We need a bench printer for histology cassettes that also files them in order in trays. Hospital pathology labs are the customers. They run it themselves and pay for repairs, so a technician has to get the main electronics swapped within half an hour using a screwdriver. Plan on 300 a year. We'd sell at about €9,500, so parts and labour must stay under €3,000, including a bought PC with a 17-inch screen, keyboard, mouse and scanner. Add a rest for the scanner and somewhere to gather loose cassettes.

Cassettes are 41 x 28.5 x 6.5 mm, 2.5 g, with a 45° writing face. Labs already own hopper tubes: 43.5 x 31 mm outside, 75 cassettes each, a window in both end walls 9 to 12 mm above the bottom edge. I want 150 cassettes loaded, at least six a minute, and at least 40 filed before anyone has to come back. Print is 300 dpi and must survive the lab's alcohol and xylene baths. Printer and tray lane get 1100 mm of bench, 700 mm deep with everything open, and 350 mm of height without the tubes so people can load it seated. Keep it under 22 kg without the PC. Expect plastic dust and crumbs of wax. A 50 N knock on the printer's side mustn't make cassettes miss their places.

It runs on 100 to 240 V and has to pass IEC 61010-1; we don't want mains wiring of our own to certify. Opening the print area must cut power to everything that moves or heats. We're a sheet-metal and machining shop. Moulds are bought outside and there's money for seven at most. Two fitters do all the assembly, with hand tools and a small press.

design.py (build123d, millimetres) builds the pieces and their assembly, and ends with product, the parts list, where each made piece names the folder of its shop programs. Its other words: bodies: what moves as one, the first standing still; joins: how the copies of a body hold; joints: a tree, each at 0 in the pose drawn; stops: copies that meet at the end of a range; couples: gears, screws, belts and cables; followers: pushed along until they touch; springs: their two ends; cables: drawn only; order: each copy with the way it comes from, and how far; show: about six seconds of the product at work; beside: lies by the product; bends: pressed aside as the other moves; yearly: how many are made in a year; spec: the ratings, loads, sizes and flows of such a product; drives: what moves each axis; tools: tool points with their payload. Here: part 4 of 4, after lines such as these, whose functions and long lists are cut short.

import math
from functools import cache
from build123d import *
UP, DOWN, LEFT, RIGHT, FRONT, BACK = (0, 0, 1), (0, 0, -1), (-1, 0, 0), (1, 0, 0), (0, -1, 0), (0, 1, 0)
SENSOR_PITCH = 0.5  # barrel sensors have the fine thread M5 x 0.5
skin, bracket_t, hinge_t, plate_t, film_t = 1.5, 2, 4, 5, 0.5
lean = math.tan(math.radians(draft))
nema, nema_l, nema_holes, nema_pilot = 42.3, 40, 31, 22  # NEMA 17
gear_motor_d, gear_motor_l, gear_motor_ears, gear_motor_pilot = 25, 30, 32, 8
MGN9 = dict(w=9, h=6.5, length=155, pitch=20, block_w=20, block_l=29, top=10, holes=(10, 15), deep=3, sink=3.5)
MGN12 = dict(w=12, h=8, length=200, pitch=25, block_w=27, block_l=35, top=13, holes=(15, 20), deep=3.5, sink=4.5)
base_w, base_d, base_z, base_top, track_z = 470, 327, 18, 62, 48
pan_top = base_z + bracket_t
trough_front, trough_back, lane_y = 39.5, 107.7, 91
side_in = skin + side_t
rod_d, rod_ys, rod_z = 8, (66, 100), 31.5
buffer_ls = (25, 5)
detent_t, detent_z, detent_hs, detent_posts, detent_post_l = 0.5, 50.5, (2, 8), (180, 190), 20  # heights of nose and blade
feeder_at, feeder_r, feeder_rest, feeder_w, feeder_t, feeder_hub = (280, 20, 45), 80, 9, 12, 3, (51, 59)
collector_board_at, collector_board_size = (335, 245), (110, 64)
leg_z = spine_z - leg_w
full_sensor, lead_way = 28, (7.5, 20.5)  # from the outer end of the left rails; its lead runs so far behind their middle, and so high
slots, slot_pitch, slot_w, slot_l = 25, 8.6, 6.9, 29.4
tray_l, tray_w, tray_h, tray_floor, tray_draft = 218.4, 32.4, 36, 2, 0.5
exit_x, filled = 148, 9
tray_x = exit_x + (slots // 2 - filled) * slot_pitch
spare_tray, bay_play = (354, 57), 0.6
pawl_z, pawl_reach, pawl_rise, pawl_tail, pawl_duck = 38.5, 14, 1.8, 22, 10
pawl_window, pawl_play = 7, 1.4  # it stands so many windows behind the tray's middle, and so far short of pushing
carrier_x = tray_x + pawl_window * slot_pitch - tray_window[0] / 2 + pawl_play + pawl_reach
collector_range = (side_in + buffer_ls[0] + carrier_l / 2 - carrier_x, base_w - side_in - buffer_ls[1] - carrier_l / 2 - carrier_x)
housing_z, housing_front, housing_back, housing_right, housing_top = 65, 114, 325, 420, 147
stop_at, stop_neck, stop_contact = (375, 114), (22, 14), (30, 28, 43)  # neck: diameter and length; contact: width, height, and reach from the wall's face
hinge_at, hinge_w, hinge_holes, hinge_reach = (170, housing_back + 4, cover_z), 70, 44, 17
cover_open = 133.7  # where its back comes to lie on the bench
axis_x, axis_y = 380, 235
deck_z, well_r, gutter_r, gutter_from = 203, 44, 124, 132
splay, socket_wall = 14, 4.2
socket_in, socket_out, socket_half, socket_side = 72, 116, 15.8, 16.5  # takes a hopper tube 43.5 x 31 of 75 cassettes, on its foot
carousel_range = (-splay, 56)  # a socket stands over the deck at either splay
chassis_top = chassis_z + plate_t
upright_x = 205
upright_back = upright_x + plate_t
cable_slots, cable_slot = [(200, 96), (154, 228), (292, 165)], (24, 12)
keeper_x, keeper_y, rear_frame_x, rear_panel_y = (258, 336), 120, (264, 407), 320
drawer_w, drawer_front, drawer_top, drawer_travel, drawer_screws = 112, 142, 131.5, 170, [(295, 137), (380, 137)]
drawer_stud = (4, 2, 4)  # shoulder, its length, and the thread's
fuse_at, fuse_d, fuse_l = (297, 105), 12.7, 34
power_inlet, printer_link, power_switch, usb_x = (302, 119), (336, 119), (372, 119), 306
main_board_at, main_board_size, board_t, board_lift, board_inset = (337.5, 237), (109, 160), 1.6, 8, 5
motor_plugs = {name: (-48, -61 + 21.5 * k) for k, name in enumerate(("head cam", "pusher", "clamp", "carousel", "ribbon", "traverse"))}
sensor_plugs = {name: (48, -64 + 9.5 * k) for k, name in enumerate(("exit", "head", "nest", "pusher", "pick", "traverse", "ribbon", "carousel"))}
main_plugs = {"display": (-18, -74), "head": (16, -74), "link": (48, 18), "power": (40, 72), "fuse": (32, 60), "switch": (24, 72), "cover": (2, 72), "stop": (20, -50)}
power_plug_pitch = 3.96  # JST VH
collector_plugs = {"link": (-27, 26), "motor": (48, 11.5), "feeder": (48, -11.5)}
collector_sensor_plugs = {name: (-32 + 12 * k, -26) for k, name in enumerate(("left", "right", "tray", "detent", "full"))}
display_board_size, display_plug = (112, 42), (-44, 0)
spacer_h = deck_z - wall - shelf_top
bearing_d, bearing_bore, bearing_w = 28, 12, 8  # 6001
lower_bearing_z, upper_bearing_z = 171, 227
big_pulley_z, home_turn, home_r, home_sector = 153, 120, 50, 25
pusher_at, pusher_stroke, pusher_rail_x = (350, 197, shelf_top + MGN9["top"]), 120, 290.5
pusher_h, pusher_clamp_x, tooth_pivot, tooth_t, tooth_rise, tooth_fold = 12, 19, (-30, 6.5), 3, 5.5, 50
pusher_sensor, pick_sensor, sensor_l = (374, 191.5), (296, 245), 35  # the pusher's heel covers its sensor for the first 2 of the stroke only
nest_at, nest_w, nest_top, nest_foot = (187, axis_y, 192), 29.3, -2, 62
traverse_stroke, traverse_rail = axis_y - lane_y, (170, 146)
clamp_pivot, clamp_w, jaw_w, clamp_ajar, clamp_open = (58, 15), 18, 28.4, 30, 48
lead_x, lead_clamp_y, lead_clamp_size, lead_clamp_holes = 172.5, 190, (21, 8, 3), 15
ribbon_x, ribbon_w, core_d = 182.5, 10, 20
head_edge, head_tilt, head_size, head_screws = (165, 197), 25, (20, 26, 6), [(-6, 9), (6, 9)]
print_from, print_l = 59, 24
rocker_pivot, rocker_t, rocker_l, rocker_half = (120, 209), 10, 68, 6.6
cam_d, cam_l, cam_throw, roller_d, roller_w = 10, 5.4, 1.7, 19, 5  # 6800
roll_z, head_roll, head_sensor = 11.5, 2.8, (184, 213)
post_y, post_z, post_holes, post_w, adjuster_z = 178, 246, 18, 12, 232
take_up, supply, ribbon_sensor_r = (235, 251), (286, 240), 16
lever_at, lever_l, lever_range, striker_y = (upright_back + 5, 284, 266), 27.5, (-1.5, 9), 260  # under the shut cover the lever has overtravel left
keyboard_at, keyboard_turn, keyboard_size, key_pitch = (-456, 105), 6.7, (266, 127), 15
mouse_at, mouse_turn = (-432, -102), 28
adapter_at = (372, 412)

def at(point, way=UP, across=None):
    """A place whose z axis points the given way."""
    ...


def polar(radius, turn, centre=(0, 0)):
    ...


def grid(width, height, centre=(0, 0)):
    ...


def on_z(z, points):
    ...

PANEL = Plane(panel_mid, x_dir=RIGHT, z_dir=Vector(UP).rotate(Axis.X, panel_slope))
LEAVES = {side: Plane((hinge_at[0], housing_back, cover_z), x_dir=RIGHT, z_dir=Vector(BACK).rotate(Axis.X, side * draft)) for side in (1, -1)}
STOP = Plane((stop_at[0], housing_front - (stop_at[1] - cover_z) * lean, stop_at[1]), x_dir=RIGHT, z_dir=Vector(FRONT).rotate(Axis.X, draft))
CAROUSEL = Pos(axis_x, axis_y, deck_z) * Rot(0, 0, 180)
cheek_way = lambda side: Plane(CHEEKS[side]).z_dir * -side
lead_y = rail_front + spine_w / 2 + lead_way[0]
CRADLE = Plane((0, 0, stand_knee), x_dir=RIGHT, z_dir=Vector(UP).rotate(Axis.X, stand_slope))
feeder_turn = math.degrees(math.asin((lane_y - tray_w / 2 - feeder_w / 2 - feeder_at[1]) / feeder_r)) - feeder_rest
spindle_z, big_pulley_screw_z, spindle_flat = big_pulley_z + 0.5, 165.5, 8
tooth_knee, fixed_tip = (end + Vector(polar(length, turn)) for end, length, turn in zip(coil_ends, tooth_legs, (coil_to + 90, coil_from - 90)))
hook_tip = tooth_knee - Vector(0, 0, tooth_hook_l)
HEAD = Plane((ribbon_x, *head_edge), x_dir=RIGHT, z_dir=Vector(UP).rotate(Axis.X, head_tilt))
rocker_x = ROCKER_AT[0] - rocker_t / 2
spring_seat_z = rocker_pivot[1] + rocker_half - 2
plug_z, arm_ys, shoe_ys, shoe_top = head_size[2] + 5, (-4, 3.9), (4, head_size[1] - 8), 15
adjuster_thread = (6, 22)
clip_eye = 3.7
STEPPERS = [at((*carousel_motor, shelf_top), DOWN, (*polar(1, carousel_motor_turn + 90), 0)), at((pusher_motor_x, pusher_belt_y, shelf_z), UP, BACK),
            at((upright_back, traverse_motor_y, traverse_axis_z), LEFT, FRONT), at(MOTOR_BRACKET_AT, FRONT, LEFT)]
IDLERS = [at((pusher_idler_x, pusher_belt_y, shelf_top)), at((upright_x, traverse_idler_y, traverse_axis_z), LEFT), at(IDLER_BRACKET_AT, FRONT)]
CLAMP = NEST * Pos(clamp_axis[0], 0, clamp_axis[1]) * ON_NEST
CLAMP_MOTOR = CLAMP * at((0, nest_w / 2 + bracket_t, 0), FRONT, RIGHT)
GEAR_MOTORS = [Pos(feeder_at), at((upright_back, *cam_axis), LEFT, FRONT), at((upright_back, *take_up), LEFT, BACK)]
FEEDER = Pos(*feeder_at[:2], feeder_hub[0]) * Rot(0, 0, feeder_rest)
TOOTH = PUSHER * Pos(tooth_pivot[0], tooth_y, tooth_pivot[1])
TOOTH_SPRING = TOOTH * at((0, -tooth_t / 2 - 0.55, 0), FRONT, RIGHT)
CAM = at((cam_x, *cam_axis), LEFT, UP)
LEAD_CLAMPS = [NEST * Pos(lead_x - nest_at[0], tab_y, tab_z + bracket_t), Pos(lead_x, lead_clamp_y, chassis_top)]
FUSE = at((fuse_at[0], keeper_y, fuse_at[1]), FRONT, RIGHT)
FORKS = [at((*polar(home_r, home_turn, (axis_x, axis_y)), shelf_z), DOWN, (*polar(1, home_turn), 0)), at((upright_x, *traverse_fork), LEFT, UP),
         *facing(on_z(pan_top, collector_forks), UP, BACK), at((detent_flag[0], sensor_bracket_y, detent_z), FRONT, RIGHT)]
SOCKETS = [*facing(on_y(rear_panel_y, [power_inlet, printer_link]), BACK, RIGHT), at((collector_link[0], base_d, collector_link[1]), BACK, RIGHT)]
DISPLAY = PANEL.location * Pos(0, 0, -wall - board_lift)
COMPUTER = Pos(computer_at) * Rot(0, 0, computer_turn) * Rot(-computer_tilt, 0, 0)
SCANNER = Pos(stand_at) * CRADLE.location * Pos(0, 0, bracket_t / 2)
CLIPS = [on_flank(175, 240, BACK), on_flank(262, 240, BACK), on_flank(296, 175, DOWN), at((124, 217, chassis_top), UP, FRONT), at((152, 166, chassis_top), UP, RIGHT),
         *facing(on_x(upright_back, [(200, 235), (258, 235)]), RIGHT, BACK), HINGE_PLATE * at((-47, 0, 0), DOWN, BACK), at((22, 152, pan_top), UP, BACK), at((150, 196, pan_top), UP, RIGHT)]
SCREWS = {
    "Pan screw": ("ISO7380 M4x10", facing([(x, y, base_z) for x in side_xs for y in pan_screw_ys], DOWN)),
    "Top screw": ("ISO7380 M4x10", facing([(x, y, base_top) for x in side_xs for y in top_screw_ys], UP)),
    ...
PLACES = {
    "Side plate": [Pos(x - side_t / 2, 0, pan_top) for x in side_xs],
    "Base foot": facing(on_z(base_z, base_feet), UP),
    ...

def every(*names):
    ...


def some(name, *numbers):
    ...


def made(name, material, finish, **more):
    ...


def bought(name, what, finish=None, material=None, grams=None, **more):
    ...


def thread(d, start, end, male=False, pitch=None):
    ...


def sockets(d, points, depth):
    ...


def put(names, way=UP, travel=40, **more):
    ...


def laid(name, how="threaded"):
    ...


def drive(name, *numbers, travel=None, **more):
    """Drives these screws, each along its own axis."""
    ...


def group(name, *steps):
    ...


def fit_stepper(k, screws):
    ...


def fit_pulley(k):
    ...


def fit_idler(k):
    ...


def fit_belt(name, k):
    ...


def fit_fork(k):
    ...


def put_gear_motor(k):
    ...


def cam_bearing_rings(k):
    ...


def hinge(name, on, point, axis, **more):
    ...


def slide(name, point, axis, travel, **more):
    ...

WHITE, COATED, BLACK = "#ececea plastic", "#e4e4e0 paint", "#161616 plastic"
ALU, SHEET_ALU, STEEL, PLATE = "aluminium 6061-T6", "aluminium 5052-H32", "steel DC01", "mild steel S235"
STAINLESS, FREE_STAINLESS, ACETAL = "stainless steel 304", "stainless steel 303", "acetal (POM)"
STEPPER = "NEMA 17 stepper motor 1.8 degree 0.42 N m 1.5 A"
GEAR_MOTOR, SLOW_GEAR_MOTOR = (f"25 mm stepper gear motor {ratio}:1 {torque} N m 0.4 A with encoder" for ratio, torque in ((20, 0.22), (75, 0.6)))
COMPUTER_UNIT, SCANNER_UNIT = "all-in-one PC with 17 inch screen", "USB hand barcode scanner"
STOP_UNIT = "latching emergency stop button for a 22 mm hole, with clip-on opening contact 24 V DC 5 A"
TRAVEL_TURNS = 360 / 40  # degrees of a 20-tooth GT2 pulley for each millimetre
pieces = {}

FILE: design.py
for entry in [
    made("Pan", STEEL, "zinc steel"), made("Collector top", STEEL, "#d6d6ce paint"), made("Lane guide", STEEL, "#d6d6ce paint"), made("Front cover", STEEL, COATED), made("Side plate", ALU, COATED),
    made("Long spine", ALU, "aluminium"), made("Short spine", ALU, "aluminium"), made("Leg", ALU, "aluminium"),
    made("Left rail cover", SHEET_ALU, COATED), made("Right rail cover", SHEET_ALU, COATED), made("Rail back", SHEET_ALU, COATED),
    made("Carrier", ACETAL, BLACK), made("Carrier flag", STEEL, "zinc steel"), made("Motor bracket", STEEL, "zinc steel"), made("Idler bracket", STEEL, "zinc steel"),
    made("Tray pawl", STAINLESS, "stainless steel"), made("Sensor bracket", STEEL, "zinc steel"), made("Belt clamp", ALU, "aluminium"), made("Tray", "ABS", BLACK), made("Locating pin", FREE_STAINLESS, "stainless steel"),
    made("Lower housing", "ABS", WHITE), made("Door", "ABS", WHITE), made("Bowl skirt", "ABS", "#d4d5d6 plastic"), made("Bowl", "ABS", WHITE), made("Print cover", "ABS", WHITE),
    made("Key panel", "PET", "#dcdcd8 plastic"),
    made("Base plate", PLATE, "zinc steel"), made("Upright", PLATE, "zinc steel"), made("Shelf", PLATE, "zinc steel"), made("Pillar", ALU, "aluminium"), made("Corner bar", ALU, "aluminium"),
    made("Hinge bracket", STEEL, "zinc steel"), made("Hinge plate", STEEL, "zinc steel"), made("Door keeper", STEEL, "zinc steel"), made("Rear panel", STEEL, "zinc steel"),
    made("Main board", "FR4", "green plastic"), made("Collector board", "FR4", "green plastic"), made("Display board", "FR4", "green plastic"),
    made("Bearing housing", ALU, "aluminium"), made("Bearing spacer", ALU, "aluminium"), made("Spindle", FREE_STAINLESS, "stainless steel"), made("Home flag", STEEL, "zinc steel"),
    made("Hub", ALU, "#222222 paint"), made("Carousel", "ABS", BLACK), made("Fan cheek", SHEET_ALU, "#1c1c1c paint"),
    made("Pusher", ALU, "aluminium"), made("Tooth", STAINLESS, "stainless steel"),
    made("Deck", ALU, "aluminium"), made("Deck guide", ACETAL, WHITE),
    made("Nest", ALU, "aluminium"), made("Front cheek", STAINLESS, "stainless steel"), made("Rear cheek", STAINLESS, "stainless steel"), made("Clamp", ALU, "aluminium"),
    made("Chute", "PA12", "#d9d6c6 plastic"), made("Rocker", ALU, "aluminium"), made("Rocker pin", FREE_STAINLESS, "stainless steel"), made("Cam", FREE_STAINLESS, "stainless steel"),
    made("Cam plate", STAINLESS, "stainless steel"), made("Head shoe", ALU, "aluminium"), made("Side leaf", "stainless spring steel 301", "stainless steel", flexible=True),
    made("Spring post", ALU, "aluminium", threads=sockets(5, [(0, 0, post_w / 2)], post_w)),
    made("Spring adjuster", "brass C360", "brass", threads=[thread(5, *((0, 0, z) for z in adjuster_thread), male=True)]),
    made("Head spring", "spring steel", "steel"), made("Ribbon guide", FREE_STAINLESS, "stainless steel"), made("Ribbon arbor", FREE_STAINLESS, "stainless steel"),
    made("Clutch felt", "felt", "#e8e2d0 felt"), made("Ribbon spool", ACETAL, WHITE), made("Clutch spring", "spring steel", "steel"), made("Drag spring", "spring steel", "steel"),
    made("Slide floor", STAINLESS, "chrome"), made("Slide side", STAINLESS, "chrome"), made("Scanner stand", SHEET_ALU, "#26282a paint"),
    made("Rear frame", STEEL, "zinc steel"), made("Bay stop", STEEL, "#d6d6ce paint"), made("Feeder plate", STAINLESS, "stainless steel"), made("Feeder arm", ALU, "aluminium"),
    made("Detent", "stainless spring steel 301", "stainless steel", flexible=True), made("Tooth spring", "stainless spring steel 301", "stainless steel", flexible=True),
    made("Hopper foot", "PA12", BLACK), made("Switch guard", "PA12", "#d9d6c6 plastic"),
    *(bought(name, f"rubber foot {d} x {height:g} with M4 stud", "black rubber", "rubber", grams, threads=[thread(4, (0, 0, 0), (0, 0, stud), male=True)])
      for name, d, height, stud, grams in (("Base foot", 25, base_z, 4, 12), ("Rail foot", 20, leg_z, 7, 4), ("Printer foot", 20, housing_z - base_top, 8, 3))),
    *(bought(name, f"hexagon spacer M3 x {height:g} male-female", "brass", "brass", grams, threads=[thread(3, (0, 0, 0), (0, 0, -5), male=True), *sockets(3, [(0, 0, height)], 6.5)])
      for name, height, grams in (("Detent post", detent_post_l, 4), ("Feeder post", feeder_at[2] - pan_top, 5), ("Deck post", spacer_h, 5))),
    bought("Display post", "hexagon spacer M3 x 8 female-female", "brass", "brass", 1.3, threads=sockets(3, [(0, 0, board_lift)], board_lift)),
    bought("Guide rod", "hardened and ground shaft 8 h6 x 466", "steel", "steel", 184),
    *(bought(f"{side} buffer", f"rubber sleeve 8 x 13 x {length}", "black rubber", "rubber", length / 10) for side, length in zip(("Left", "Right"), buffer_ls)),
    bought("Pawl pin", "ISO2338 3x24"), bought("Stop pin", "ISO2338 3x35"), bought("Rail pin", "ISO2338 3x6"), bought("Tooth pin", "ISO2338 3x14"), bought("Clamp pin", "ISO2338 4x16"), bought("Supply pin", "ISO2338 4x14"),
    bought("Feeder pin", "ISO2338 3x10"), bought("Carrier insert", "INSERT M3x6"), bought("Board post", "STANDOFF M3x8"), bought("Cam shim", "shim ring 4 x 5 x 0.2", "stainless steel", "stainless steel", 0.01),
    bought("Sensor nut", "ISO4035 M5x0.5"), bought("Idler nut", "ISO10511 M4"), bought("Idler washer", "ISO7089 M4"), bought("Clutch washer", "ISO7089 M6"), bought("Clutch nut", "ISO7040 M6"),
    bought("Sheet nut", "CLINCH M3"), bought("Foot nut", "CLINCH M4"), bought("Pan post", "STANDOFF M3x10"), bought("Lock nut", "ISO10511 M3"), bought("Gear motor nut", "ISO4032 M3"),
    bought("Core ring", "ORING 17.1x1.6"), bought("Clamp pad", "self-adhesive silicone sponge 6 x 28 x 4", "#b5533c foam", "foam", 0.3),
    bought("Traverse bumper", "rubber bumper 8 x 8 with M3 stud", "black rubber", "rubber", 1, threads=[thread(3, (0, 0, 0), (0, 0, -plate_t), male=True)]),
    bought("Grommet", "oval rubber grommet for a slot 24 x 12 in 5 plate", "black rubber", "rubber", 1.5), bought("Cable clip", "self-adhesive cable clip 12 x 12", WHITE, "PA6", 0.4),
    bought("Rocker clip", "DIN6799 5"), bought("Door magnet", "MAGNET 8x3"), bought("Cover magnet", "MAGNET 10x3"), bought("Door rest", "FOOT 10x3"), bought("Power switch", "SWITCH rocker"),
    bought("Stop button", STOP_UNIT, "#c8201c plastic", "PA6", 32), bought("Stop contact", STOP_UNIT, BLACK, "PA6", 20),
    bought("Bearing outer ring", "BEARING 6001"), bought("Bearing inner ring", "BEARING 6001"), bought("Roller outer ring", "BEARING 6800"), bought("Roller inner ring", "BEARING 6800"),
    *(bought(f"Cam bearing {ring} ring", "ball bearing MR84ZZ 4 x 8 x 3", "steel", "steel", grams) for ring, grams in (("outer", 0.4), ("inner", 0.2))),
    bought("Cam spacer", "round spacer 3.2 x 6 x 6", "brass", "brass", 1), bought("Lead clamp", "screw-down clamp for flat cable 10 wide", WHITE, "PA6", 0.5),
    bought("Head pivot", "shoulder screw 4 x 8 with M3 thread, thread lock", "stainless steel", "stainless steel", 2, threads=[thread(3, (0, 0, 0), (0, 0, -6), male=True)]),
    bought("Drawer stud", "shoulder screw 4 x 2 with M3 thread, thread lock", "stainless steel", "stainless steel", 1.2, threads=[thread(3, (0, 0, 0), (0, 0, -drawer_stud[2]), male=True)]),
    bought("Fuse holder", "snap-in touch-proof panel fuse holder 5 x 20 with fuse T 2.5 A", BLACK, "PBT", 7),
    bought("Stepper", STEPPER, "#2a2a2c paint", "steel", 272, threads=sockets(3, on_z(0, grid(nema_holes, nema_holes)), 4.5)), bought("Stepper rotor", STEPPER, "steel", "steel", 8),
    bought("Gear motor", GEAR_MOTOR, "zinc steel", "steel", 70), bought("Gear motor shaft", GEAR_MOTOR, "steel", "steel", 2.6),
    bought("Clamp motor", SLOW_GEAR_MOTOR, "zinc steel", "steel", 70), bought("Clamp motor shaft", SLOW_GEAR_MOTOR, "steel", "steel", 2.6),
    bought("Pulley", "GT2 pulley 20 teeth bore 5", "aluminium", "aluminium", 6, threads=[thread(3, (2.5, 0, -7), (8, 0, -7))]),
    bought("Carousel pulley", "GT2 pulley 120 teeth bore 12", "aluminium", "aluminium", 128,
           threads=[thread(4, *((x, 0, big_pulley_screw_z - big_pulley_z) for x in (bearing_bore / 2, 13)))]),
    bought("Idler", "GT2 idler pulley 20 teeth with ball bearings, bore 4", "aluminium", "aluminium", 4), bought("Idler race", "GT2 idler pulley 20 teeth with ball bearings, bore 4", "steel", "steel", 2),
    bought("Idler spacer", "round spacer 4.3 x 8 x 7.5", "aluminium", "aluminium", 1),
    *(bought(f"{name} belt", f"GT2 toothed belt 6 x {length}", "black rubber", "rubber", length / 120) for name, length in (("Carousel", 300), ("Pusher", 350), ("Traverse", 450), ("Collector", 840))),
    bought("Pusher rail", "MGN9C profile rail 155 with block", "steel", "steel", 59),
    bought("Pusher block", "MGN9C profile rail 155 with block", "steel", "steel", 16, threads=sockets(3, on_z(MGN9["top"], grid(*MGN9["holes"])), MGN9["deep"])),
    bought("Traverse rail", "MGN12C profile rail 200 with block", "steel", "steel", 130),
    bought("Traverse block", "MGN12C profile rail 200 with block", "steel", "steel", 34, threads=sockets(3, on_z(MGN12["top"], grid(*MGN12["holes"])), MGN12["deep"])),
    bought("Home fork", "slotted optical home switch 5 V, gap 5", BLACK, "PC", 3),
    bought("Reflex sensor", "M5 x 0.5 diffuse photoelectric sensor 5 V", "stainless steel", "stainless steel", 5, threads=[thread(5, (0, 0, 0), (0, 0, -sensor_l), male=True, pitch=SENSOR_PITCH)]),
    bought("Cover switch", "V3 microswitch with hinge lever 16 A", BLACK, "PBT", 7), bought("Switch lever", "V3 microswitch with hinge lever 16 A", "stainless steel", "stainless steel", 0.5),
    bought("Inlet socket", "4-pole power DIN panel socket with locking plug, 7.5 A", BLACK, "zinc", 22), bought("Link socket", "5-pole DIN panel socket with plug, 4 A", BLACK, "zinc", 22),
    bought("Hinge leaf", "torque hinge 70 mm 1.2 N m", "stainless steel", "zinc", 32), bought("Hinge base", "torque hinge 70 mm 1.2 N m", "stainless steel", "zinc", 40),
    bought("Print head", "near-edge thermal print head 300 dpi 24 V 30 W with thermistor", "#8a8f96 paint", "aluminium", 12, threads=sockets(3, on_z(head_size[2], head_screws), 3.6)),
    bought("Rocker bush", "polymer sleeve bearing 6 x 8 x 10", "#3c3c3c plastic", "PA6", 0.3),
    bought("Take-up roll", "ribbon core 20 with used ribbon", BLACK, "PET", 3), bought("Supply roll", "roll of resin ribbon 10 wide on a core 20", BLACK, "PET", 9),
    bought("Ribbon", "thermal transfer ribbon 10 wide", BLACK, "PET", 0.1, flexible=True),
    bought("Display", "16 x 2 character display module 3.3 V with I2C", "#101c48 plastic", "glass", 18), bought("Key", "tactile switch 6 x 6 with cap", "#c4c6c8 plastic", "ABS", 1),
    bought("Cassette", "tissue cassette 41 x 28.5", "#6f9fd8 plastic", ACETAL, 2.5, prop=True),
    bought("Computer", COMPUTER_UNIT, "#1b1c1e plastic", "ABS", 5200), bought("Screen", COMPUTER_UNIT, "#56708a plastic", "glass", 1100),
    bought("Speaker bar", COMPUTER_UNIT, "#8f939a plastic", "ABS", 60), bought("Computer foot", COMPUTER_UNIT, "#1b1c1e plastic", "ABS", 1900),
    bought("Keyboard", "compact USB keyboard", "#222222 plastic", "ABS", 450), bought("Mouse", "USB mouse", BLACK, "ABS", 90),
    bought("Scanner", SCANNER_UNIT, "#e0b80c plastic", "ABS", 120), bought("Scanner nose", SCANNER_UNIT, BLACK, "ABS", 45),
    bought("Scanner boot", SCANNER_UNIT, BLACK, "ABS", 5), bought("Scanner button", SCANNER_UNIT, BLACK, "ABS", 2),
    bought("Power adapter", "desk power supply 100-240 V to 24 V 5 A 120 W", BLACK, "PC", 620),
    *(bought(name, standard, "blackened steel" if name.startswith(("Rail", "Hub")) else "stainless steel") for name, (standard, _) in SCREWS.items()),
]:
    pieces |= entry

bodies = {
    "frame": [],
    "carousel": every("Carousel", "Hub", "Spindle", "Bearing inner ring", "Bearing spacer", "Carousel pulley", "Home flag", "Fan cheek", "Spindle screw, thread lock", "Spindle set screw, thread lock",
                      "Hub screw", "Drum screw", "Fan cheek screw", "Hopper foot"),
    "pusher": every("Pusher", "Pusher block", "Pusher screw, thread lock", "Tooth pin", "Tooth spring") + some("Belt clamp", 1) + some("Belt clamp screw, thread lock", 1, 2),
    "tooth": every("Tooth"),
    "lever": every("Switch lever"),
    "traverse": every("Nest", "Traverse block", "Nest screw, thread lock", "Front cheek", "Rear cheek", "Nest cheek screw, thread lock", "Clamp motor") + some("Gear motor screw, thread lock", 1, 2)
    + some("Belt clamp", 2) + some("Belt clamp screw, thread lock", 3, 4) + some("Lock nut", 7, 8) + every("Gear motor nut", "Stop pin") + some("Cassette", filled + 1)
    + ["Reflex sensor-5", "Sensor nut-8", "Lead clamp-1"] + some("Lead clamp screw", 1, 2),
    "clamp": every("Clamp", "Clamp pad", "Clamp pin", "Clamp set screw, thread lock", "Side leaf", "Leaf screw, thread lock", "Clamp motor shaft"),
    "head cam": every("Cam", "Cam shim", "Roller inner ring", "Cam bearing inner ring") + some("Gear motor shaft", 2),
    "roller": every("Roller outer ring"),
    "head": every("Rocker", "Rocker bush"),
    "head roll": every("Print head", "Head shoe", "Head pivot", "Head screw, thread lock"),
    "ribbon": [f"{name}-1" for name in ("Ribbon arbor", "Arbor set screw, thread lock", "Clutch felt", "Clutch spring", "Clutch nut", "Ribbon spool", "Core ring", "Take-up roll")]
    + some("Clutch washer", 1, 2) + some("Gear motor shaft", 3),
    "supply": ["Ribbon spool-2", "Core ring-2", "Supply roll-1"],
    "collector": every("Carrier", "Carrier flag", "Flag screw", "Pawl pin", "Carrier insert") + some("Belt clamp", 3) + some("Belt clamp screw, thread lock", 5, 6),
    "pawl": every("Tray pawl"),
    "tray": some("Tray", 1) + some("Cassette", *range(1, filled + 1)),
    "feeder": every("Feeder arm", "Feeder set screw, thread lock") + some("Gear motor shaft", 1),
    "spare tray": some("Tray", 2),
    "cover": every("Print cover", "Hinge leaf", "Key panel", "Display board", "Display", "Key", "Display post", "Display post screw", "Display board screw")
    + some("Hinge screw", 1, 2) + every("Hinge plate", "Cover magnet") + some("Cable clip", 1, 2, 3, 8),
}
AXES = ("carousel", "pusher", "traverse", "collector")
for k, name in enumerate(AXES, 1):
    bodies[f"{name} rotor"] = some("Stepper rotor", k) + some("Pulley", k) + some("Pulley set screw, thread lock", k)
for k, name in enumerate(AXES[1:], 1):
    bodies[f"{name} idler"] = some("Idler", k)

lane_clear = {"collector": -60}  # the tray in the lane has passed the spare one
fed = lambda turn: feeder_at[1] + polar(feeder_r, feeder_rest + turn)[1] + (feeder_w + tray_w) / 2 + 0.2 - spare_tray[1]  # how far the feeder's arm has pushed the spare tray
# The ranges of carousel, pusher, traverse, clamp, cam and feeder are those that the controller allows, inside what the pieces leave free.
# It turns the carousel only while the pusher's sensor says home, and feeds only with a socket over the deck. Each station's offset from its home is taught once, and stored.
joints = [
    hinge("carousel", "frame", (axis_x, axis_y, upper_bearing_z), UP, range=list(carousel_range)),
    slide("pusher", pusher_at, LEFT, (0, pusher_stroke), after={"carousel": splay}),
    hinge("tooth", "pusher", TOOTH.position, FRONT, range=[0, tooth_fold], after={"carousel": splay}),
    slide("traverse", (upright_x - 5, axis_y, traverse_rail[1]), FRONT, (0, traverse_stroke)),
    hinge("clamp", "traverse", CLAMP.position, FRONT, range=[0, clamp_open]),
    hinge("head cam", "frame", CAM.position, LEFT, range=[0, 180]),
    hinge("roller", "head cam", (CAM * Pos(cam_throw, 0, 0)).position, LEFT),
    hinge("head", "frame", (rocker_x, *rocker_pivot), LEFT, range=[0, 6.7]),
    hinge("head roll", "head", HEAD.from_local_coords((0, 0, roll_z)), HEAD.y_dir, range=[-head_roll, head_roll], holds_by="load"),
    hinge("ribbon", "frame", (ribbon_x, *take_up), LEFT),
    hinge("supply", "frame", (ribbon_x, *supply), LEFT, holds_by=["Clutch felt-2", "Ribbon spool-2"]),
    slide("collector", (carrier_x, rod_ys[1], rod_z), RIGHT, collector_range),
    hinge("pawl", "collector", (carrier_x, lane_y, pawl_z), FRONT, range=[0, pawl_duck]),
    slide("tray", (tray_x, lane_y, track_z), RIGHT, (-tray_l, pawl_play), on="collector", lifts_off=True, after={"pawl": pawl_duck}),  # it stays behind when the carrier goes back
    hinge("feeder", "frame", FEEDER.position, UP, range=[0, feeder_turn], after=lane_clear | {"spare tray": fed(feeder_turn)}),
    slide("spare tray", (*spare_tray, track_z), BACK, (0, fed(feeder_turn)), lifts_off=True, after=lane_clear),  # it stays in the lane when the arm goes back
    hinge("cover", "frame", hinge_at, LEFT, range=[0, cover_open], holds_by=["Hinge base-1", "Hinge leaf-1"]),
    hinge("lever", "frame", lever_at, LEFT, range=list(lever_range), after={"cover": 10}),
    *(hinge(f"{name} rotor", "frame", motor.position, Plane(motor).z_dir) for name, motor in zip(AXES, STEPPERS)),
    *(hinge(f"{name} idler", "frame", idler.position, Plane(idler).z_dir) for name, idler in zip(AXES[1:], IDLERS)),
]

order = [
    *put("Pan"), *put("Foot nut", UP, 5), *put(every("Pan post") + some("Sheet nut", 1, 2, 3, 4, 17, 18), DOWN, 12), *put("Base foot", DOWN, 10), *put("Side plate"), *drive("Pan screw"), *fit_fork(3), *fit_fork(4),
    *put("Collector board"), *drive("Board screw", 5, 6, 7, 8),
    *group("collector motor", put("Motor bracket"), fit_stepper(4, drive("Collector stepper screw, thread lock"))), *put(["@collector motor"], UP, 60),
    *put("Idler bracket", UP, 60), *drive("Bracket screw"), *fit_pulley(4), *fit_idler(3),
    *put("Long spine", LEFT), *drive("Spine screw", 1, 2), *put(some("Reflex sensor", 8), UP), *put(some("Sensor nut", 13), DOWN, 18), *put(some("Cable clip", 9, 10), UP, 10),
    *put("Feeder post", UP, 10), *group("feeder motor", put("Feeder plate"), put("Feeder pin", UP, 10), put_gear_motor(1), drive("Gear motor screw, thread lock", 5, 6)),
    *put(["@feeder motor"], UP, 60), *drive("Feeder plate screw"),
    *group("carrier", put("Carrier"), put("Carrier insert", UP, 10), put("Tray pawl"), put("Pawl pin", BACK, 30), put("Carrier flag"), drive("Flag screw")), *put(["@carrier"], UP, 60), *put(every("Left buffer", "Right buffer")), *put("Guide rod", RIGHT, base_w),
    *put("Short spine", RIGHT), *drive("Spine screw", 3, 4), *fit_belt("Collector belt", 3),
    *group("tray sensor", put("Sensor bracket"), put(some("Sheet nut", 13, 14), UP, 5), put(some("Sheet nut", 19, 20, 21, 22), BACK, 5),
           put(some("Reflex sensor", 7), BACK), put(some("Sensor nut", 11), FRONT, 30), put(some("Sensor nut", 12), BACK, 10), fit_fork(5),
           put("Detent post", FRONT, 10), put("Detent", FRONT, 20), drive("Detent screw, thread lock")),
    *put(["@tray sensor"], UP, 60), *drive("Sensor bracket screw"),
    *group("collector top", put("Collector top"), put(every("Lane guide", "Bay stop")), put("Locating pin"), drive("Locating pin screw"), put(some("Link socket", 2), BACK), drive("Socket screw", 5, 6), put(some("Lock nut", 5, 6), FRONT, 8)),
    *put(["@collector top"], UP, 60), *drive("Top screw"), *put("Feeder arm", UP, 20), *drive("Feeder set screw, thread lock"), *put("Front cover", UP, 60), *drive("Front cover screw"),
    *put("Leg", DOWN), *drive("Leg screw"), *put("Rail foot", DOWN, 10), *put(every("Left rail cover", "Right rail cover"), UP, 60), *drive("Rail cover screw"),
    *put("Rail back", BACK), *drive("Rail back screw"),
    *group("upright", put("Upright"), put("Grommet", RIGHT, 10), put(some("Cable clip", 6, 7), RIGHT), put("Traverse bumper", LEFT, 10), put(some("Rail pin", 1, 2), LEFT, 10),
           put(every("Traverse rail", "Traverse block"), LEFT), drive("Traverse rail screw", 1, 2, 3, 4, 5, 6, 8), drive("Traverse rail screw", 7, aside={"Traverse block-1": [0, -50, 0]}),
           fit_stepper(3, drive("Stepper screw, thread lock", 9, 10, 11, 12)), fit_pulley(3), fit_idler(2), fit_fork(2),
           group("nest", put("Rear cheek"), put("Stop pin", FRONT), put("Nest", FRONT), drive("Nest cheek screw, thread lock", 3, 4), put(some("Reflex sensor", 5), BACK, 10), put(some("Sensor nut", 8), BACK),
                 put(every("Clamp motor", "Clamp motor shaft"), BACK, 20), drive("Gear motor screw, thread lock", 1, 2), put("Gear motor nut", FRONT, 8)),
           put(["@nest"], LEFT, 60), drive("Nest screw, thread lock", travel=40), put(some("Cassette", filled + 1), FRONT),
           group("clamp", put("Clamp"), put("Clamp pad", -Plane(CLAMP).z_dir, 5), put("Clamp pin", FRONT), put("Side leaf", Plane(CLAMP).z_dir, 20), drive("Leaf screw, thread lock")),
           put(["@clamp"], FRONT), drive("Clamp set screw, thread lock"), put("Front cheek", FRONT), drive("Nest cheek screw, thread lock", 1, 2),
           fit_belt("Traverse belt", 2), put(some("Lock nut", 7, 8), UP, 6), put(some("Lead clamp", 1), BACK, 20), drive("Lead clamp screw", 1, 2),
           group("chute", put("Chute"), group("exit sensor", put(some("Reflex sensor", 6)), put(some("Sensor nut", 10), LEFT, 10)), [{"put": ["@exit sensor"], "path": [[6.5, 0, 0], [0, 0, -12]]}],
                 [{"put": some("Sensor nut", 9), "path": [[-3.5, 0, 0], [0, 0, -12]]}]),
           put(["@chute"], LEFT, 160), drive("Chute screw"),
           put(every("Ribbon guide", "Rocker pin"), LEFT), drive("Pin screw, thread lock"), put(some("Reflex sensor", 4), RIGHT, 10), put(some("Sensor nut", 7), RIGHT),
           put(cam_bearing_rings(1), LEFT, 10), put_gear_motor(2), put(some("Cam shim", 1), LEFT, 12),
           group("cam", put("Cam"), put(every("Roller outer ring", "Roller inner ring"), LEFT)), put(["@cam"], LEFT), put(some("Cam shim", 2), LEFT, 12), put("Cam spacer", LEFT),
           group("cam plate", put("Cam plate"), put(cam_bearing_rings(2), LEFT, 10)), put(["@cam plate"], LEFT), drive("Cam motor screw, thread lock"),
           group("rocker", put("Rocker"), put("Rocker bush", RIGHT), group("head", put("Head shoe"), put("Print head", -HEAD.z_dir), drive("Head screw, thread lock")),
                 put(["@head"], HEAD.y_dir), put("Head pivot", -HEAD.y_dir, 16)), put(["@rocker"], LEFT, 60), put("Rocker clip", BACK, 12),
           put("Head spring"), group("spring post", put("Spring post"), put("Spring adjuster", DOWN)), put(["@spring post"], UP), drive("Post screw"),
           put(every("Cover switch", "Switch lever"), RIGHT), put("Switch guard", RIGHT), drive("Switch screw"), put(some("Lock nut", 9, 10), LEFT, 12),

           put_gear_motor(3), drive("Gear motor screw, thread lock", 3, 4), put("Supply pin", LEFT), put(some("Reflex sensor", 3), RIGHT), put(some("Sensor nut", 5), RIGHT, 20), put(some("Sensor nut", 6), LEFT, 20), put("Ribbon arbor", LEFT), drive("Arbor set screw, thread lock"),
           put("Clutch felt", LEFT, 50), put("Ribbon spool", LEFT, 50), laid("Core ring", "opened"), put(some("Clutch washer", 1, 3), LEFT), put(every("Clutch spring", "Drag spring"), LEFT), put(some("Clutch washer", 2, 4), LEFT),
           put("Clutch nut", LEFT), put(every("Take-up roll", "Supply roll"), LEFT, 50), laid("Ribbon")),
    *group("shelf", put("Shelf"), put(some("Rail pin", 3, 4), UP, 10), put(some("Corner bar", 3), DOWN), drive("Shelf bar screw"),
           fit_stepper(1, drive("Stepper screw, thread lock", 1, 2, 3, 4)), fit_pulley(1), fit_stepper(2, drive("Stepper screw, thread lock", 5, 6, 7, 8)), fit_pulley(2), fit_idler(1), fit_fork(1),
           put(some("Reflex sensor", 1, 2), DOWN), put(some("Sensor nut", 1, 2), DOWN, 20), put(some("Sensor nut", 3, 4), UP, 30),
           put("Bearing housing"), drive("Housing screw"), put(["Bearing outer ring-2", "Bearing inner ring-2"]), put("Spindle", UP, 100), put("Bearing spacer", DOWN, 90),
           put(["Bearing outer ring-1", "Bearing inner ring-1"], DOWN), put("Carousel pulley", DOWN), drive("Spindle set screw, thread lock"), laid("Carousel belt", "wound"),
           put("Home flag", DOWN), drive("Spindle screw, thread lock"),
           put(every("Pusher rail", "Pusher block")), drive("Pusher rail screw", 1, 2, 3, 4, 5, 6), drive("Pusher rail screw", 7, 8, aside={"Pusher block-1": [-50, 0, 0]}),
           group("pusher", put("Pusher"), put(some("Tooth pin", 2), BACK, 20), group("tooth", put("Tooth"), put("Tooth spring", FRONT, 10)), put(["@tooth"], LEFT, 25),
                 put(some("Tooth pin", 1), BACK, 20)), put(["@pusher"]), drive("Pusher screw, thread lock"),
           fit_belt("Pusher belt", 1), put("Deck post")),
    *group("cover", put("Print cover"), put(some("Cable clip", 1, 2, 3), RIGHT, 10), put("Cover magnet", DOWN, 10), put("Display post", -PANEL.z_dir, 15), drive("Display post screw"),
           group("display", put("Display board"), put(every("Display", "Key"), PANEL.z_dir)), put(["@display"], -PANEL.z_dir, 30), drive("Display board screw"),
           put("Key panel", PANEL.z_dir), put(every("Hinge base", "Hinge leaf"), BACK), put("Hinge plate", -LEAVES[1].z_dir, 8), drive("Hinge screw", 1, 2), put(some("Cable clip", 8), -LEAVES[1].z_dir, 10)),
    *group("chassis", put("Base plate"), put("Pillar"), drive("Pillar screw"), put("Hinge bracket"),
           group("keeper", put("Door keeper"), put(some("Sheet nut", 5, 6), UP, 5), put(some("Sheet nut", 9, 10), DOWN, 5), put("Fuse holder", FRONT)), put(["@keeper"]),
           group("rear frame", put("Rear frame"), put(some("Sheet nut", 7, 8), UP, 5), put(some("Sheet nut", 11, 12), DOWN, 5), put(some("Sheet nut", 15, 16), FRONT, 5)),
           put(["@rear frame"]), drive("Panel foot screw"), put(some("Corner bar", 1, 2)), drive("Foot bar screw"), put("Drawer stud", UP, 10),
           put(["@shelf"], UP, 100), drive("Shelf screw"),
           [{"put": ["@upright"], "path": [[-6, 0, 0], [0, 0, 3], [0, -19, 0], [-170, 0, 0]]}], drive("Upright screw", 1, 2, 3, 4), drive("Upright screw", 5, 6, aside={copy: [0, -70, 0] for copy in bodies["traverse"] + bodies["clamp"]}),
           put(some("Cable clip", 4, 5) + some("Lead clamp", 2), UP, 10), drive("Lead clamp screw", 3, 4),
           group("deck", put("Deck"), put("Deck guide"), drive("Deck guide screw")), [{"put": ["@deck"], "path": [[19, 0, 0], [0, 0, 18], [0, -160, 0]]}], drive("Deck screw")),
    *group("printer", put("Lower housing"), put(["@chassis"], UP, 100), put("Printer foot", DOWN, 12),
           put("Stop button", STOP.z_dir, 60), [{"put": every("Stop contact"), "path": [list(STOP.z_dir * -20), [0, 190, 0]]}],  # through the drawer's bay
           put("Bowl skirt", RIGHT, 220), drive("Skirt screw"),
           put("Bowl", UP, 120), drive("Bowl screw"), put("Hub"), drive("Hub screw"),
           group("carousel", put("Carousel"), put(some("Fan cheek", 1), Plane(CAROUSEL * at((0, 0, 0), cheek_way(1))).z_dir), put(some("Fan cheek", 2), Plane(CAROUSEL * at((0, 0, 0), cheek_way(-1))).z_dir),
                 drive("Fan cheek screw")), put(["@carousel"], UP, 120), drive("Drum screw"),
           put("Hopper foot", UP, 120), put(["@cover"], (0, lean, 1), 200), drive("Hinge screw", 3, 4),
           group("drawer", put("Rear panel"), put("Board post", DOWN, 12), put("Main board", UP, 100), drive("Board screw", 1, 2, 3, 4),
                 put(["Power switch-1", "Inlet socket-1", "Link socket-1"], BACK), drive("Socket screw", 1, 2, 3, 4), put(some("Lock nut", 1, 2, 3, 4), FRONT, 8)),
           put(["@drawer"], BACK, 200), drive("Drawer screw"),
           group("door", put("Door"), put(every("Door magnet", "Door rest"), BACK)), put(["@door"], FRONT)),
    *put("Tray"), *put(some("Cassette", *range(1, filled + 1)), UP, 50), *put(["@printer"], UP, 60),
    *put("Slide floor"), *put("Slide side"), *put(every("Computer", "Screen", "Speaker bar", "Computer foot")), *put(every("Keyboard", "Mouse", "Power adapter", "Scanner stand")),
    *put(every("Scanner", "Scanner nose", "Scanner boot", "Scanner button"), CRADLE.z_dir),
]


def cable(d, *stops, finish="black rubber"):
    """Stops are points of the frame, or (body, point); each is passed on the way from the one before to the next, unless a clamp gives it a way."""
    stops = [stop if isinstance(stop[0], str) else ("frame", stop) for stop in stops]
    points = [Vector(stop[1]) for stop in stops]
    runs = [(b - a).normalized() for a, b in zip(points, points[1:])]
    ways = [(before + after).normalized() for before, after in zip([runs[0], *runs], [*runs, runs[-1]])]
    return {"d": d, "finish": finish, "through": [[body, list(point), list(held[0] if held else way)] for (body, point, *held), way in zip(stops, ways)]}


def into(plug, board=main_board_at, z=chassis_top, rise=22):
    """The last two points of a lead, straight down into its plug on a board."""
    x, y, top = board[0] + plug[0], board[1] + plug[1], z + board_lift + board_t
    return (x, y, top + rise), (x, y, top)


def into_drawer(entry, plug, rise=22):
    """A lead's way from where it comes into the bay to its plug on the main board: a bight that lets the drawer come out by its whole travel."""
    x, y = main_board_at[0] + plug[0], main_board_at[1] + plug[1]
    side, way, low = math.copysign(1, -plug[0]), 1 if y < 222 else -1, chassis_top + board_lift + board_t + rise + 14
    turn = min(y + drawer_travel / 2, 298) if way > 0 else min(entry[1] - drawer_travel / 2, y - 40)
    return [entry, (x + 32 * side, turn - 16 * way, low + 6), (x + 16 * side, turn, low + 3), (x, turn - 16 * way, low), (x, y + 14 * way, low), *into(plug, rise=rise)]


def out_of(place, point, way, length=8):
    """The first two points of a lead, out of its socket on a bought part."""
    return [tuple((place * Pos(Vector(point) + Vector(way) * k)).position) for k in (0, length)]


stepper_lead = lambda k: out_of(STEPPERS[k], (nema / 2 + 6, 0, 4.5 - nema_l), RIGHT, 5)
gear_motor_lead = lambda motor: out_of(motor, (0, gear_motor_d / 2 + 2, -gear_motor_l), DOWN, 4)
fork_lead = lambda k, side: out_of(FORKS[k], (0, 3.5 * side, 2.5), (0, side, 0))
sensor_lead = lambda k: out_of(PLACES["Reflex sensor"][k], (0, 0, -sensor_l), DOWN)
socket_lead = lambda k: out_of(SOCKETS[k], (0, 0, -14), DOWN)
plug_lead = lambda k: out_of(SOCKETS[k], (0, 0, 32), UP, 12)
on_collector = lambda name: into((collector_plugs | collector_sensor_plugs)[name], collector_board_at, pan_top, 14)
switch_lead = lambda x: out_of(at((power_switch[0], rear_panel_y, power_switch[1]), BACK, RIGHT), (x, 0, -17.1), DOWN)
on_switch_plug = lambda side: into((main_plugs["switch"][0] + side * power_plug_pitch, main_plugs["switch"][1]), rise=12)
computer_lead = lambda x: out_of(COMPUTER, (x, 40, 20), DOWN, 12)
in_clip = lambda k: [tuple((CLIPS[k - 1] * Pos(x, 0, clip_eye)).position) for x in (-5, 5)]
in_grommet = lambda k, shift=0: [(x, cable_slots[k - 1][0] + shift, cable_slots[k - 1][1]) for x in (upright_x - 3, upright_back + 3)]
on_body = lambda body, points: [(body, tuple(point)) for point in points]
in_lead_clamp = lambda k, shift, body, way: [(body, tuple((LEAD_CLAMPS[k] * Pos(Vector(shift, 0, 0.5) + Vector(way) * reach)).position), way) for reach in (-4, 8)]
nest_lead = lambda shift, *start: [*on_body("traverse", [*start, (lead_x + shift, 258, 138), (lead_x + shift, 253.5, 128)]), *in_lead_clamp(0, shift, "traverse", BACK),
                                   *in_lead_clamp(1, shift, "frame", FRONT), (lead_x + shift + 3, 175, 78), (184, 178 + shift, 87), (194, 195, 95), *in_grommet(1, shift / 2 + 3)]

# Supply: the certified desk adapter holds all of the mains; its cord is left out
#   It gives 24 V, 5 A through the inlet socket, a fuse T 2.5 A behind the door and the rocker switch. Inlet and link have different poles.
#   The leads of inlet, rocker switch, fuse holder, cover switch and stop button end in JST VH plugs of 2, 3, 4, 5 and 6 ways, wired on the outer two.
#   The machine takes 2 A, and 3.3 A for the second that it prints; the fuse opens at what the adapter gives before it shuts down.
#   24 V logic rail: a step-down converter to 5 V, 1 A (sensors) and a regulator to 3.3 V (processor, display, encoders, head logic).
#   24 V drive rail, 3.2 A at most: only through the cover switch, the stop button in line with it, and a soft start behind both (1.3 A into the capacitors, after the contacts have settled); feeds the six stepper drivers, the head's switch and the collector.
# Loads, each on a keyed plug of the main board:
#   carousel, pusher and traverse steppers: a DRV8825 carrier each, set to 1.7 A peak for 0.34 N m, but the carousel's to 0.85 A for 0.17 N m, four cores;
#   clamp, head cam and ribbon gear motors (0.4 A a phase): a DRV8825 carrier each, seven cores with the encoder's supply and its one channel;
#   print head (24 V, 1.25 A): a fuse of 1.6 A and a high-side MOSFET, ten cores with clock, data, latch, strobe and thermistor;
#   carousel and traverse forks, pusher, pick, nest, head-up, exit and ribbon sensors (5 V): an input each, three cores;
#   display board (3.3 V, I2C, four keys); USB to the PC.
# The link lead takes the drive rail (0.6 A, behind a resettable fuse that trips at 2 A) and a serial line to the collector board, which makes its own 5 V and 3.3 V:
#   the collector's stepper (four cores, set to 0.85 A peak for 0.17 N m) and the feeder's gear motor (seven): a DRV8825 carrier each;
#   both end forks, the detent's fork, the tray's sensor and the sensor for full rails (5 V): an input each, three cores.
# On both boards the link ends in a five-way JST XH plug, whose way beside the 24 V is open; the steppers' XH plugs have four ways.
# When a tray is full the pawl takes it out to the left and sweeps the lane from the right rail; if that brings no tray, the feeder pushes the spare one across.
# No further tray is fetched, and none stepped on, while a tray stands over the sensor at the end of the left rails.
# No cassette is fed without a tray, none printed unless the nest's sensor sees it seated, and none dropped unless the detent has lain in its notch ever since the last step.
# The tray steps on only after the exit sensor has seen the cassette pass and is clear again.
# The cam finds its place by the head-up sensor, and the traverse is homed only with the head up; clamp and feeder find their places against their stop pins.
# The carousel seeks the edge of its flag: forward if the fork is dark, backward if it is clear, and so never toward the bowl.
# The drivers are off between jobs. After the stop button is released, nothing moves until a key is pressed. There is no brake.
cables = [
    cable(3.5, *stepper_lead(0), (456, 216, 204), (448, 240, 180), (434, 264, 162), (410, 274, 156), *into_drawer((392, 270, 138), motor_plugs["carousel"])),
    cable(3.5, *stepper_lead(1), (245, 214, 130), *into_drawer((274, 218, 126), motor_plugs["pusher"])),
    cable(3.5, *stepper_lead(2), (254, 252, 116), *into_drawer((284, 250, 122), motor_plugs["traverse"])),
    cable(1, *nest_lead(-1.5, *gear_motor_lead(CLAMP_MOTOR), (138, 292, 162), (158, 288, 150), (170, 270, 146)), *into_drawer((268, 216, 112), motor_plugs["clamp"])),
    cable(1, *nest_lead(3, *sensor_lead(4), (168, 294, 160), (175, 274, 149)), *into_drawer((270, 212, 126), sensor_plugs["nest"])),
    cable(3.5, *gear_motor_lead(GEAR_MOTORS[1]), (247, 143, 190), (243, 138, 168), (244, 138, 135), (256, 166, 116), *into_drawer((276, 182, 118), motor_plugs["head cam"])),
    cable(3.5, (236, 240, 236.5), (236, 248, 232), (234, 266, 222), (232, 280, 195), (240, 280, 155), *into_drawer((268, 268, 135), motor_plugs["ribbon"])),
    cable(4, *on_body("head roll", out_of(HEAD.location, (0, 22, plug_z), UP, 4)), (186, 167, 229), (193, 157, 229), *in_grommet(2, -1), (224, 162, 230), (223, 177, 233), *in_clip(6), *in_clip(7),
          (219, 274, 218), (221, 278, 195), (228, 281, 150), (262, 262, 140), (285, 250, 136), (315, 256, 132), (340, 250, 126), (353, 225, 120), (353.5, 177, 118), *into(main_plugs["head"])),
    cable(2.5, *fork_lead(0, 1), (369, 293, 164), (372, 295, 142), *into_drawer((366, 282, 132), sensor_plugs["carousel"])),
    cable(2.5, *fork_lead(1, 1), (197, 283, 168), *in_grommet(3), (250, 290, 150), *into_drawer((300, 266, 130), sensor_plugs["traverse"])),
    cable(2.5, *sensor_lead(0), *into_drawer((370, 203, 130), sensor_plugs["pusher"])),
    cable(2.5, *sensor_lead(1), *into_drawer((308, 250, 138), sensor_plugs["pick"])),
    cable(2.5, *sensor_lead(2), (240, 288, 205), (242, 288, 165), *into_drawer((268, 280, 144), sensor_plugs["ribbon"])),
    cable(2.5, *sensor_lead(3), (248, 160, 206), (248, 140, 180), (251, 141, 152), (259, 149, 139), (263, 166, 132), *into_drawer((290, 180, 130), sensor_plugs["head"])),
    cable(2.5, *sensor_lead(5), (upright_back + 8, lane_y, 102), (230, 100, 112), (246, 128, 114), *into_drawer((280, 168, 124), sensor_plugs["exit"])),
    cable(2.5, *sensor_lead(6), (175, 180, 52), (290, 195, 55), (322, 205, 54), *on_collector("tray")),
    cable(2.5, *fork_lead(4, -1), (120, 130.5, 32.5), (110, 131.5, 35), (105, 142, 36), (112, 172, 30), (135, 193, 24), *in_clip(10), (290, 190, 40), (334, 203, 54), *on_collector("detent")),
    cable(2.5, *out_of(PLACES["Reflex sensor"][7], (0, 0, -sensor_l), DOWN, 1), (-272, 84, 3), (-255, 88, 8), *((x, lead_y, lead_way[1]) for x in (-190, -154, -130)),
          *((x, lead_y, pan_top + 2) for x in (-20, 0, side_in)), (21.5, 99, 21.6), (22, 122, 21.6), (22, 135, 21.6), *in_clip(9), (40, 182, 24), (135, 197, 23.7), *in_clip(10), (295, 186, 36), (346, 202, 54), *on_collector("full")),
    cable(1, *out_of(GEAR_MOTORS[0], (0, gear_motor_d / 2 + 4, 7 - gear_motor_l), BACK, 4), *on_z(pan_top + 0.6, [(281, 54), (286, 120), (292, 145)]), (340, 180, 32), (380, 215, 52), *on_collector("feeder")),
    cable(4, *out_of(FUSE, (0, 0, -fuse_l), DOWN), (300, 200, 108), (302, 272, 112), (318, 290, 114), *into_drawer((335, 276, 116), main_plugs["fuse"], rise=14)),
    cable(4, (215, 280, 249.2), (216, 284, 240), (224, 300, 225), (228, 304, 180), (250, 308, 146), (270, 308, 132), *into_drawer((292, 296, 128), main_plugs["cover"], rise=14)),
    cable(4, *out_of(STOP.location, (0, 0, -stop_contact[2]), DOWN), *into_drawer((362, 185, 117), main_plugs["stop"], rise=14)),
    cable(3.5, *on_body("cover", [*out_of(DISPLAY, (*display_plug, -board_t), DOWN, 12), (124, 140, 228), *in_clip(1), *in_clip(2), (107, 292, 215), *in_clip(3), (110, 304, 152), (121, 313, 138), *in_clip(8)]),
          (121, 310, 97), (121, 296, 83), (131, 283, 77), (149, 279, 75.5), (159, 265, 75.5), (149, 251, 75.5), (133, 247, 76), (124, 234, 76.7), *in_clip(4), (126, 186, 76), (135, 170, 76.7), *in_clip(5),
          (180, 168, 80), (194, 188, 93), *in_grommet(1, -4), *into_drawer((275, 176, 110), main_plugs["display"])),
    cable(4, *socket_lead(0), (325, 284, 121), (362, 288, 112), *into(main_plugs["power"], rise=14)),
    cable(2, *switch_lead(-2.5), (366, 292, 108), *on_switch_plug(-1)),
    cable(2, *switch_lead(2.5), (370, 291, 106), *on_switch_plug(1)),
    cable(4, *socket_lead(1), (352, 276, 121), (376, 260, 116), *into(main_plugs["link"])),
    cable(5, *plug_lead(1), (322, 385, 108), (296, 370, 76), (258, 348, 60), (170, 344, 56), (104, 350, 62), (84, 378, 58), (68, 389, 45), *plug_lead(2)[::-1], finish="#b9b49a plastic"),
    cable(4, *socket_lead(2), (100, 282, 46), (270, 274, 54), *on_collector("link")),
    cable(3.5, *stepper_lead(3), (388, 190, 44), (392, 236, 54), *on_collector("motor")),
    cable(1, *fork_lead(2, -1), *on_z(pan_top + 0.6, [(76, 56), (94, 75), (100, 120), (104, 156)]), (150, 180, 30), (285, 208, 52), *on_collector("left")),
    cable(1, *fork_lead(3, 1), *on_z(pan_top + 0.6, [(410, 56), (364, 75), (346, 120), (340, 140)]), (326, 175, 32), (316, 204, 52), *on_collector("right")),
    cable(5, *plug_lead(0), (292, 395, 110), (272, 412, 70), (262, 413, 30), (272, 412, 17), (adapter_at[0] - 83.5, adapter_at[1], 17)),
    cable(4.5, (usb_x, rear_panel_y - 3, 88), (usb_x, 345, 88), (282, 354, 82), (250, 334, 70), (170, 331, 68), (120, 333, 84), (95, 338, 90), (84, 345, 70), (70, 420, 10), (-150, 450, 3), (-300, 400, 20), *computer_lead(65)[::-1]),
    cable(4.5, *out_of(SCANNER, (0, 130, 12), BACK, 10), (-56, 385, 126), (-30, 365, 81), (-22, 350, 43), (-35, 345, 23), (-60, 352, 35), (-95, 378, 62), (-121, 388, 89), (-140, 392, 94), (-160, 396, 77),
          (-185, 400, 35), (-230, 390, 18), *computer_lead(90)[::-1]),
    cable(3.5, *out_of(Pos(keyboard_at) * Rot(0, 0, keyboard_turn), (-30, keyboard_size[1] / 2, 8), BACK), (-500, 215, 3), (-540, 290, 3), (-470, 365, 8), *computer_lead(-90)[::-1]),
    cable(3, *out_of(Pos(mouse_at) * Rot(0, 0, mouse_turn), (0, 47, 6), BACK), *on_z(2, [(-470, -4), (-497, 12), (-578, 20), (-607, 56), (-628, 140), (-622, 185), (-592, 280), (-588, 320)]),
          (-575, 335, 3), (-564, 318, 4), (-586, 280, 5), (-597, 205, 5), (-614, 186, 5), (-632, 204, 5), (-626, 248, 7), (-590, 284, 8), (-560, 345, 8), (-510, 362, 6), *computer_lead(-130)[::-1]),
]

product = {
    "name": "Histology cassette printer with tray collector",
    "yearly": 300,
    "pieces": pieces,
    "bodies": bodies,
    "joins": [
        ["Pawl pin-1", "Carrier-1", "press"], ["Stop pin-1", "Rear cheek-1", "press"], ["Feeder pin-1", "Feeder plate-1", "press"], *([pin, host, "press"] for pin, host in zip(every("Rail pin"), ["Upright-1"] * 2 + ["Shelf-1"] * 2)),
        # The cam's bearings are bonded with retaining compound
        ["Roller inner ring-1", "Cam-1", "glue"], ["Cam bearing outer ring-1", "Upright-1", "glue"], ["Cam bearing outer ring-2", "Cam plate-1", "glue"],
        *([strip, "Collector top-1", "weld"] for strip in every("Lane guide", "Bay stop")), ["Cover magnet-1", "Print cover-1", "glue"], ["Fuse holder-1", "Door keeper-1", "snap"], *([rest, "Door-1", "glue"] for rest in every("Door rest")),
        *([pin, "Pusher-1", "press"] for pin in every("Tooth pin")), ["Clamp pin-1", "Clamp-1", "press"], ["Supply pin-1", "Upright-1", "press"],
        ["Rocker bush-1", "Rocker-1", "press"], ["Clamp pad-1", "Clamp-1", "glue"],
        # An O-ring lies in each spool's groove, and the roll is pushed over it and pulled off by hand
        ["Take-up roll-1", "Core ring-1", "press"], ["Supply roll-1", "Core ring-2", "press"], *([f"Core ring-{k}", f"Ribbon spool-{k}", "press"] for k in (1, 2)),
        *([nut, "Pan-1", "press"] for nut in every("Foot nut", "Pan post") + some("Sheet nut", 1, 2, 3, 4, 17, 18)),
        *([nut, "Door keeper-1", "press"] for nut in some("Sheet nut", 5, 6, 9, 10)), *([nut, "Rear frame-1", "press"] for nut in some("Sheet nut", 7, 8, 11, 12, 15, 16)),
        *([nut, "Sensor bracket-1", "press"] for nut in some("Sheet nut", 13, 14, 19, 20, 21, 22)), *([post, "Rear panel-1", "press"] for post in every("Board post")),
        *([insert, "Carrier-1", "press"] for insert in every("Carrier insert")), *([foot, "Carousel-1", "rests"] for foot in every("Hopper foot")),
        *([clip, host, "glue"] for clip, host in zip(every("Cable clip"), ["Print cover-1"] * 3 + ["Base plate-1"] * 2 + ["Upright-1"] * 2 + ["Hinge plate-1"] + ["Pan-1"] * 2)),
        *([ring, "Bearing housing-1", "press"] for ring in every("Bearing outer ring")),
        *([buffer, "Guide rod-1", "press"] for buffer in every("Left buffer", "Right buffer")),
        ["Key panel-1", "Print cover-1", "glue"], *([part, "Display board-1", "solder"] for part in every("Display", "Key")),
        *(join for magnet in every("Door magnet") for join in ([magnet, "Door-1", "glue"], [magnet, "Door keeper-1", "magnet"])),
        ["Power switch-1", "Rear panel-1", "snap"], ["Stop button-1", "Lower housing-1", "snap"], ["Stop contact-1", "Stop button-1", "snap"], ["Scanner-1", "Scanner stand-1", "rests"],
        *([f"Slide side-{k}", f"Slide floor-{(k + 1) // 2}", "weld"] for k in range(1, 5)),
        *([foot, "Collector top-1", "rests"] for foot in every("Printer foot")),  # the printer stands by its weight, placed by three pins
    ],
    "joints": joints,
    "stops": [*({"joint": "collector", "at": end, "between": ["Carrier-1", f"{side} buffer-1"]} for end, side in zip(collector_range, ("Left", "Right"))),
              *({"joint": joint, "at": end, "between": pair} for joint, ends, pair in (
                  ("tooth", (0, tooth_fold), ["Tooth-1", "Tooth pin-2"]), ("feeder", (0,), ["Feeder arm-1", "Feeder pin-1"]), ("pawl", (0, pawl_duck), ["Tray pawl-1", "Carrier-1"]),
                  ("clamp", (clamp_open,), ["Clamp-1", "Stop pin-1"]), ("head roll", (-head_roll, head_roll), ["Print head-1", "Rocker-1"])) for end in ends),
              {"joint": "cover", "at": 0, "between": ["Print cover-1", "Lower housing-1"]}],
    "couples": [
        {"follows": "carousel rotor", "drive": "carousel", "between": ["Pulley-1", "Carousel pulley-1"], "belt": "Carousel belt-1"},
        *({"follows": f"{name} rotor", "drive": name, "ratio": way * TRAVEL_TURNS, "between": [f"Pulley-{k}", f"Belt clamp-{k - 1}"], "belt": f"{name.capitalize()} belt-1"}
          for k, name, way in zip((2, 3, 4), AXES[1:], (1, -1, 1))),
        *({"follows": f"{name} idler", "drive": f"{name} rotor", "between": [f"Idler-{k - 1}", f"Pulley-{k}"], "belt": f"{name.capitalize()} belt-1"} for k, name in enumerate(AXES[1:], 2)),
    ],
    "followers": [{"joint": "head", "between": ["Rocker-1", "Roller outer ring-1"], "toward": 1}, {"joint": "lever", "between": ["Switch lever-1", "Print cover-1"], "toward": 1}],
    "bends": [*(["Ribbon-1", copy] for copy in every("Print head", "Head pivot", "Rocker")), *(["Detent-1", tray] for tray in every("Tray"))],
    "springs": [{"copy": "Head spring-1", "from": ["frame", [rocker_x, post_y, adjuster_z]], "to": ["head", [rocker_x, post_y, spring_seat_z]]},
                {"copy": "Tooth spring-1", "from": ["pusher", list((TOOTH_SPRING * Pos(fixed_tip)).position)], "to": ["tooth", list((TOOTH_SPRING * Pos(hook_tip)).position)]}],
    "cables": cables,
    "drives": [
        {"joint": "carousel", "by": ["Stepper-1", "Stepper rotor-1"], "rated": 0.5, "peak": 1, "speed": 86},
        {"joint": "pusher", "by": ["Stepper-2", "Stepper rotor-2"], "rated": 15, "peak": 45, "speed": 150},
        {"joint": "traverse", "by": ["Stepper-3", "Stepper rotor-3"], "rated": 25, "peak": 50, "speed": 100},
        {"joint": "collector", "by": ["Stepper-4", "Stepper rotor-4"], "rated": 15, "peak": 25, "speed": 50},
        {"joint": "clamp", "by": ["Clamp motor-1", "Clamp motor shaft-1"], "rated": 0.4, "peak": 0.6, "speed": 50},
        *({"joint": joint, "by": [f"Gear motor-{k}", f"Gear motor shaft-{k}"], "rated": 0.15, "peak": 0.22, "speed": 180} for k, joint in enumerate(("feeder", "head cam", "ribbon"), 1)),
    ],
    "tools": [{"on": "Nest-1", "at": [nest_at[0] - 15, axis_y, nest_at[2] - 15], "payload_kg": 0.003},
              {"on": "Carousel-1", "at": [axis_x - socket_out, axis_y, deck_z + 20], "payload_kg": 0.45},  # two full hopper tubes on their feet; the user's, and not fitted
              {"on": "Tray-1", "at": [tray_x, lane_y, track_z + tray_floor], "payload_kg": 0.075}],
    "order": order,
    "show": [
        {"move": {"carousel": carousel_range[1]}, "seconds": 0.7},
        {"move": {"carousel": splay, "cover": 70, "clamp": clamp_ajar}, "seconds": 0.8},
        {"move": {"pusher": pusher_stroke}, "seconds": 0.9},
        {"move": {"pusher": 0, "clamp": 0, "traverse": print_from}, "seconds": 0.8},
        {"move": {"head cam": 126}, "seconds": 0.7},
        {"move": {"traverse": print_from + print_l, "ribbon": 106, "supply": 76}, "seconds": 1},
        {"move": {"head cam": 0}, "seconds": 0.7},
        {"move": {"traverse": traverse_stroke}, "seconds": 0.7},
        {"move": {"clamp": clamp_open}, "seconds": 1},
        {"move": {"clamp": clamp_ajar, "collector": -slot_pitch - pawl_play, "tray": pawl_play}, "seconds": 0.4},
        {"move": {"clamp": 0, "traverse": 0, "carousel": -splay, "cover": 0, "collector": -(slots // 2) * slot_pitch - pawl_play}, "seconds": 2},
        *({"move": {"feeder": turn, "spare tray": fed(turn)}, "seconds": seconds, "steady": True} for turn, seconds in ((1.6, 0.1), (10, 0.2), (19, 0.2), (feeder_turn, 0.2))),
        {"move": {"feeder": 0}, "seconds": 0.3},
    ],
    "beside": every("Slide floor", "Slide side", "Computer", "Screen", "Speaker bar", "Computer foot", "Keyboard", "Mouse", "Power adapter", "Scanner stand",
                    "Scanner", "Scanner nose", "Scanner boot", "Scanner button"),
    # The mass is an estimate for printer and collector, without the PC and what else stands beside them
    "spec": {"grams": 19000, "volts": 24, "watts": 120,
             "loads": [{"on": "Nest-1", "newtons": 20, "way": list(DOWN), "at": [ribbon_x, axis_y, nest_at[2] + ribbon_x - nest_at[0]]}]},  # the head at its highest setting
}
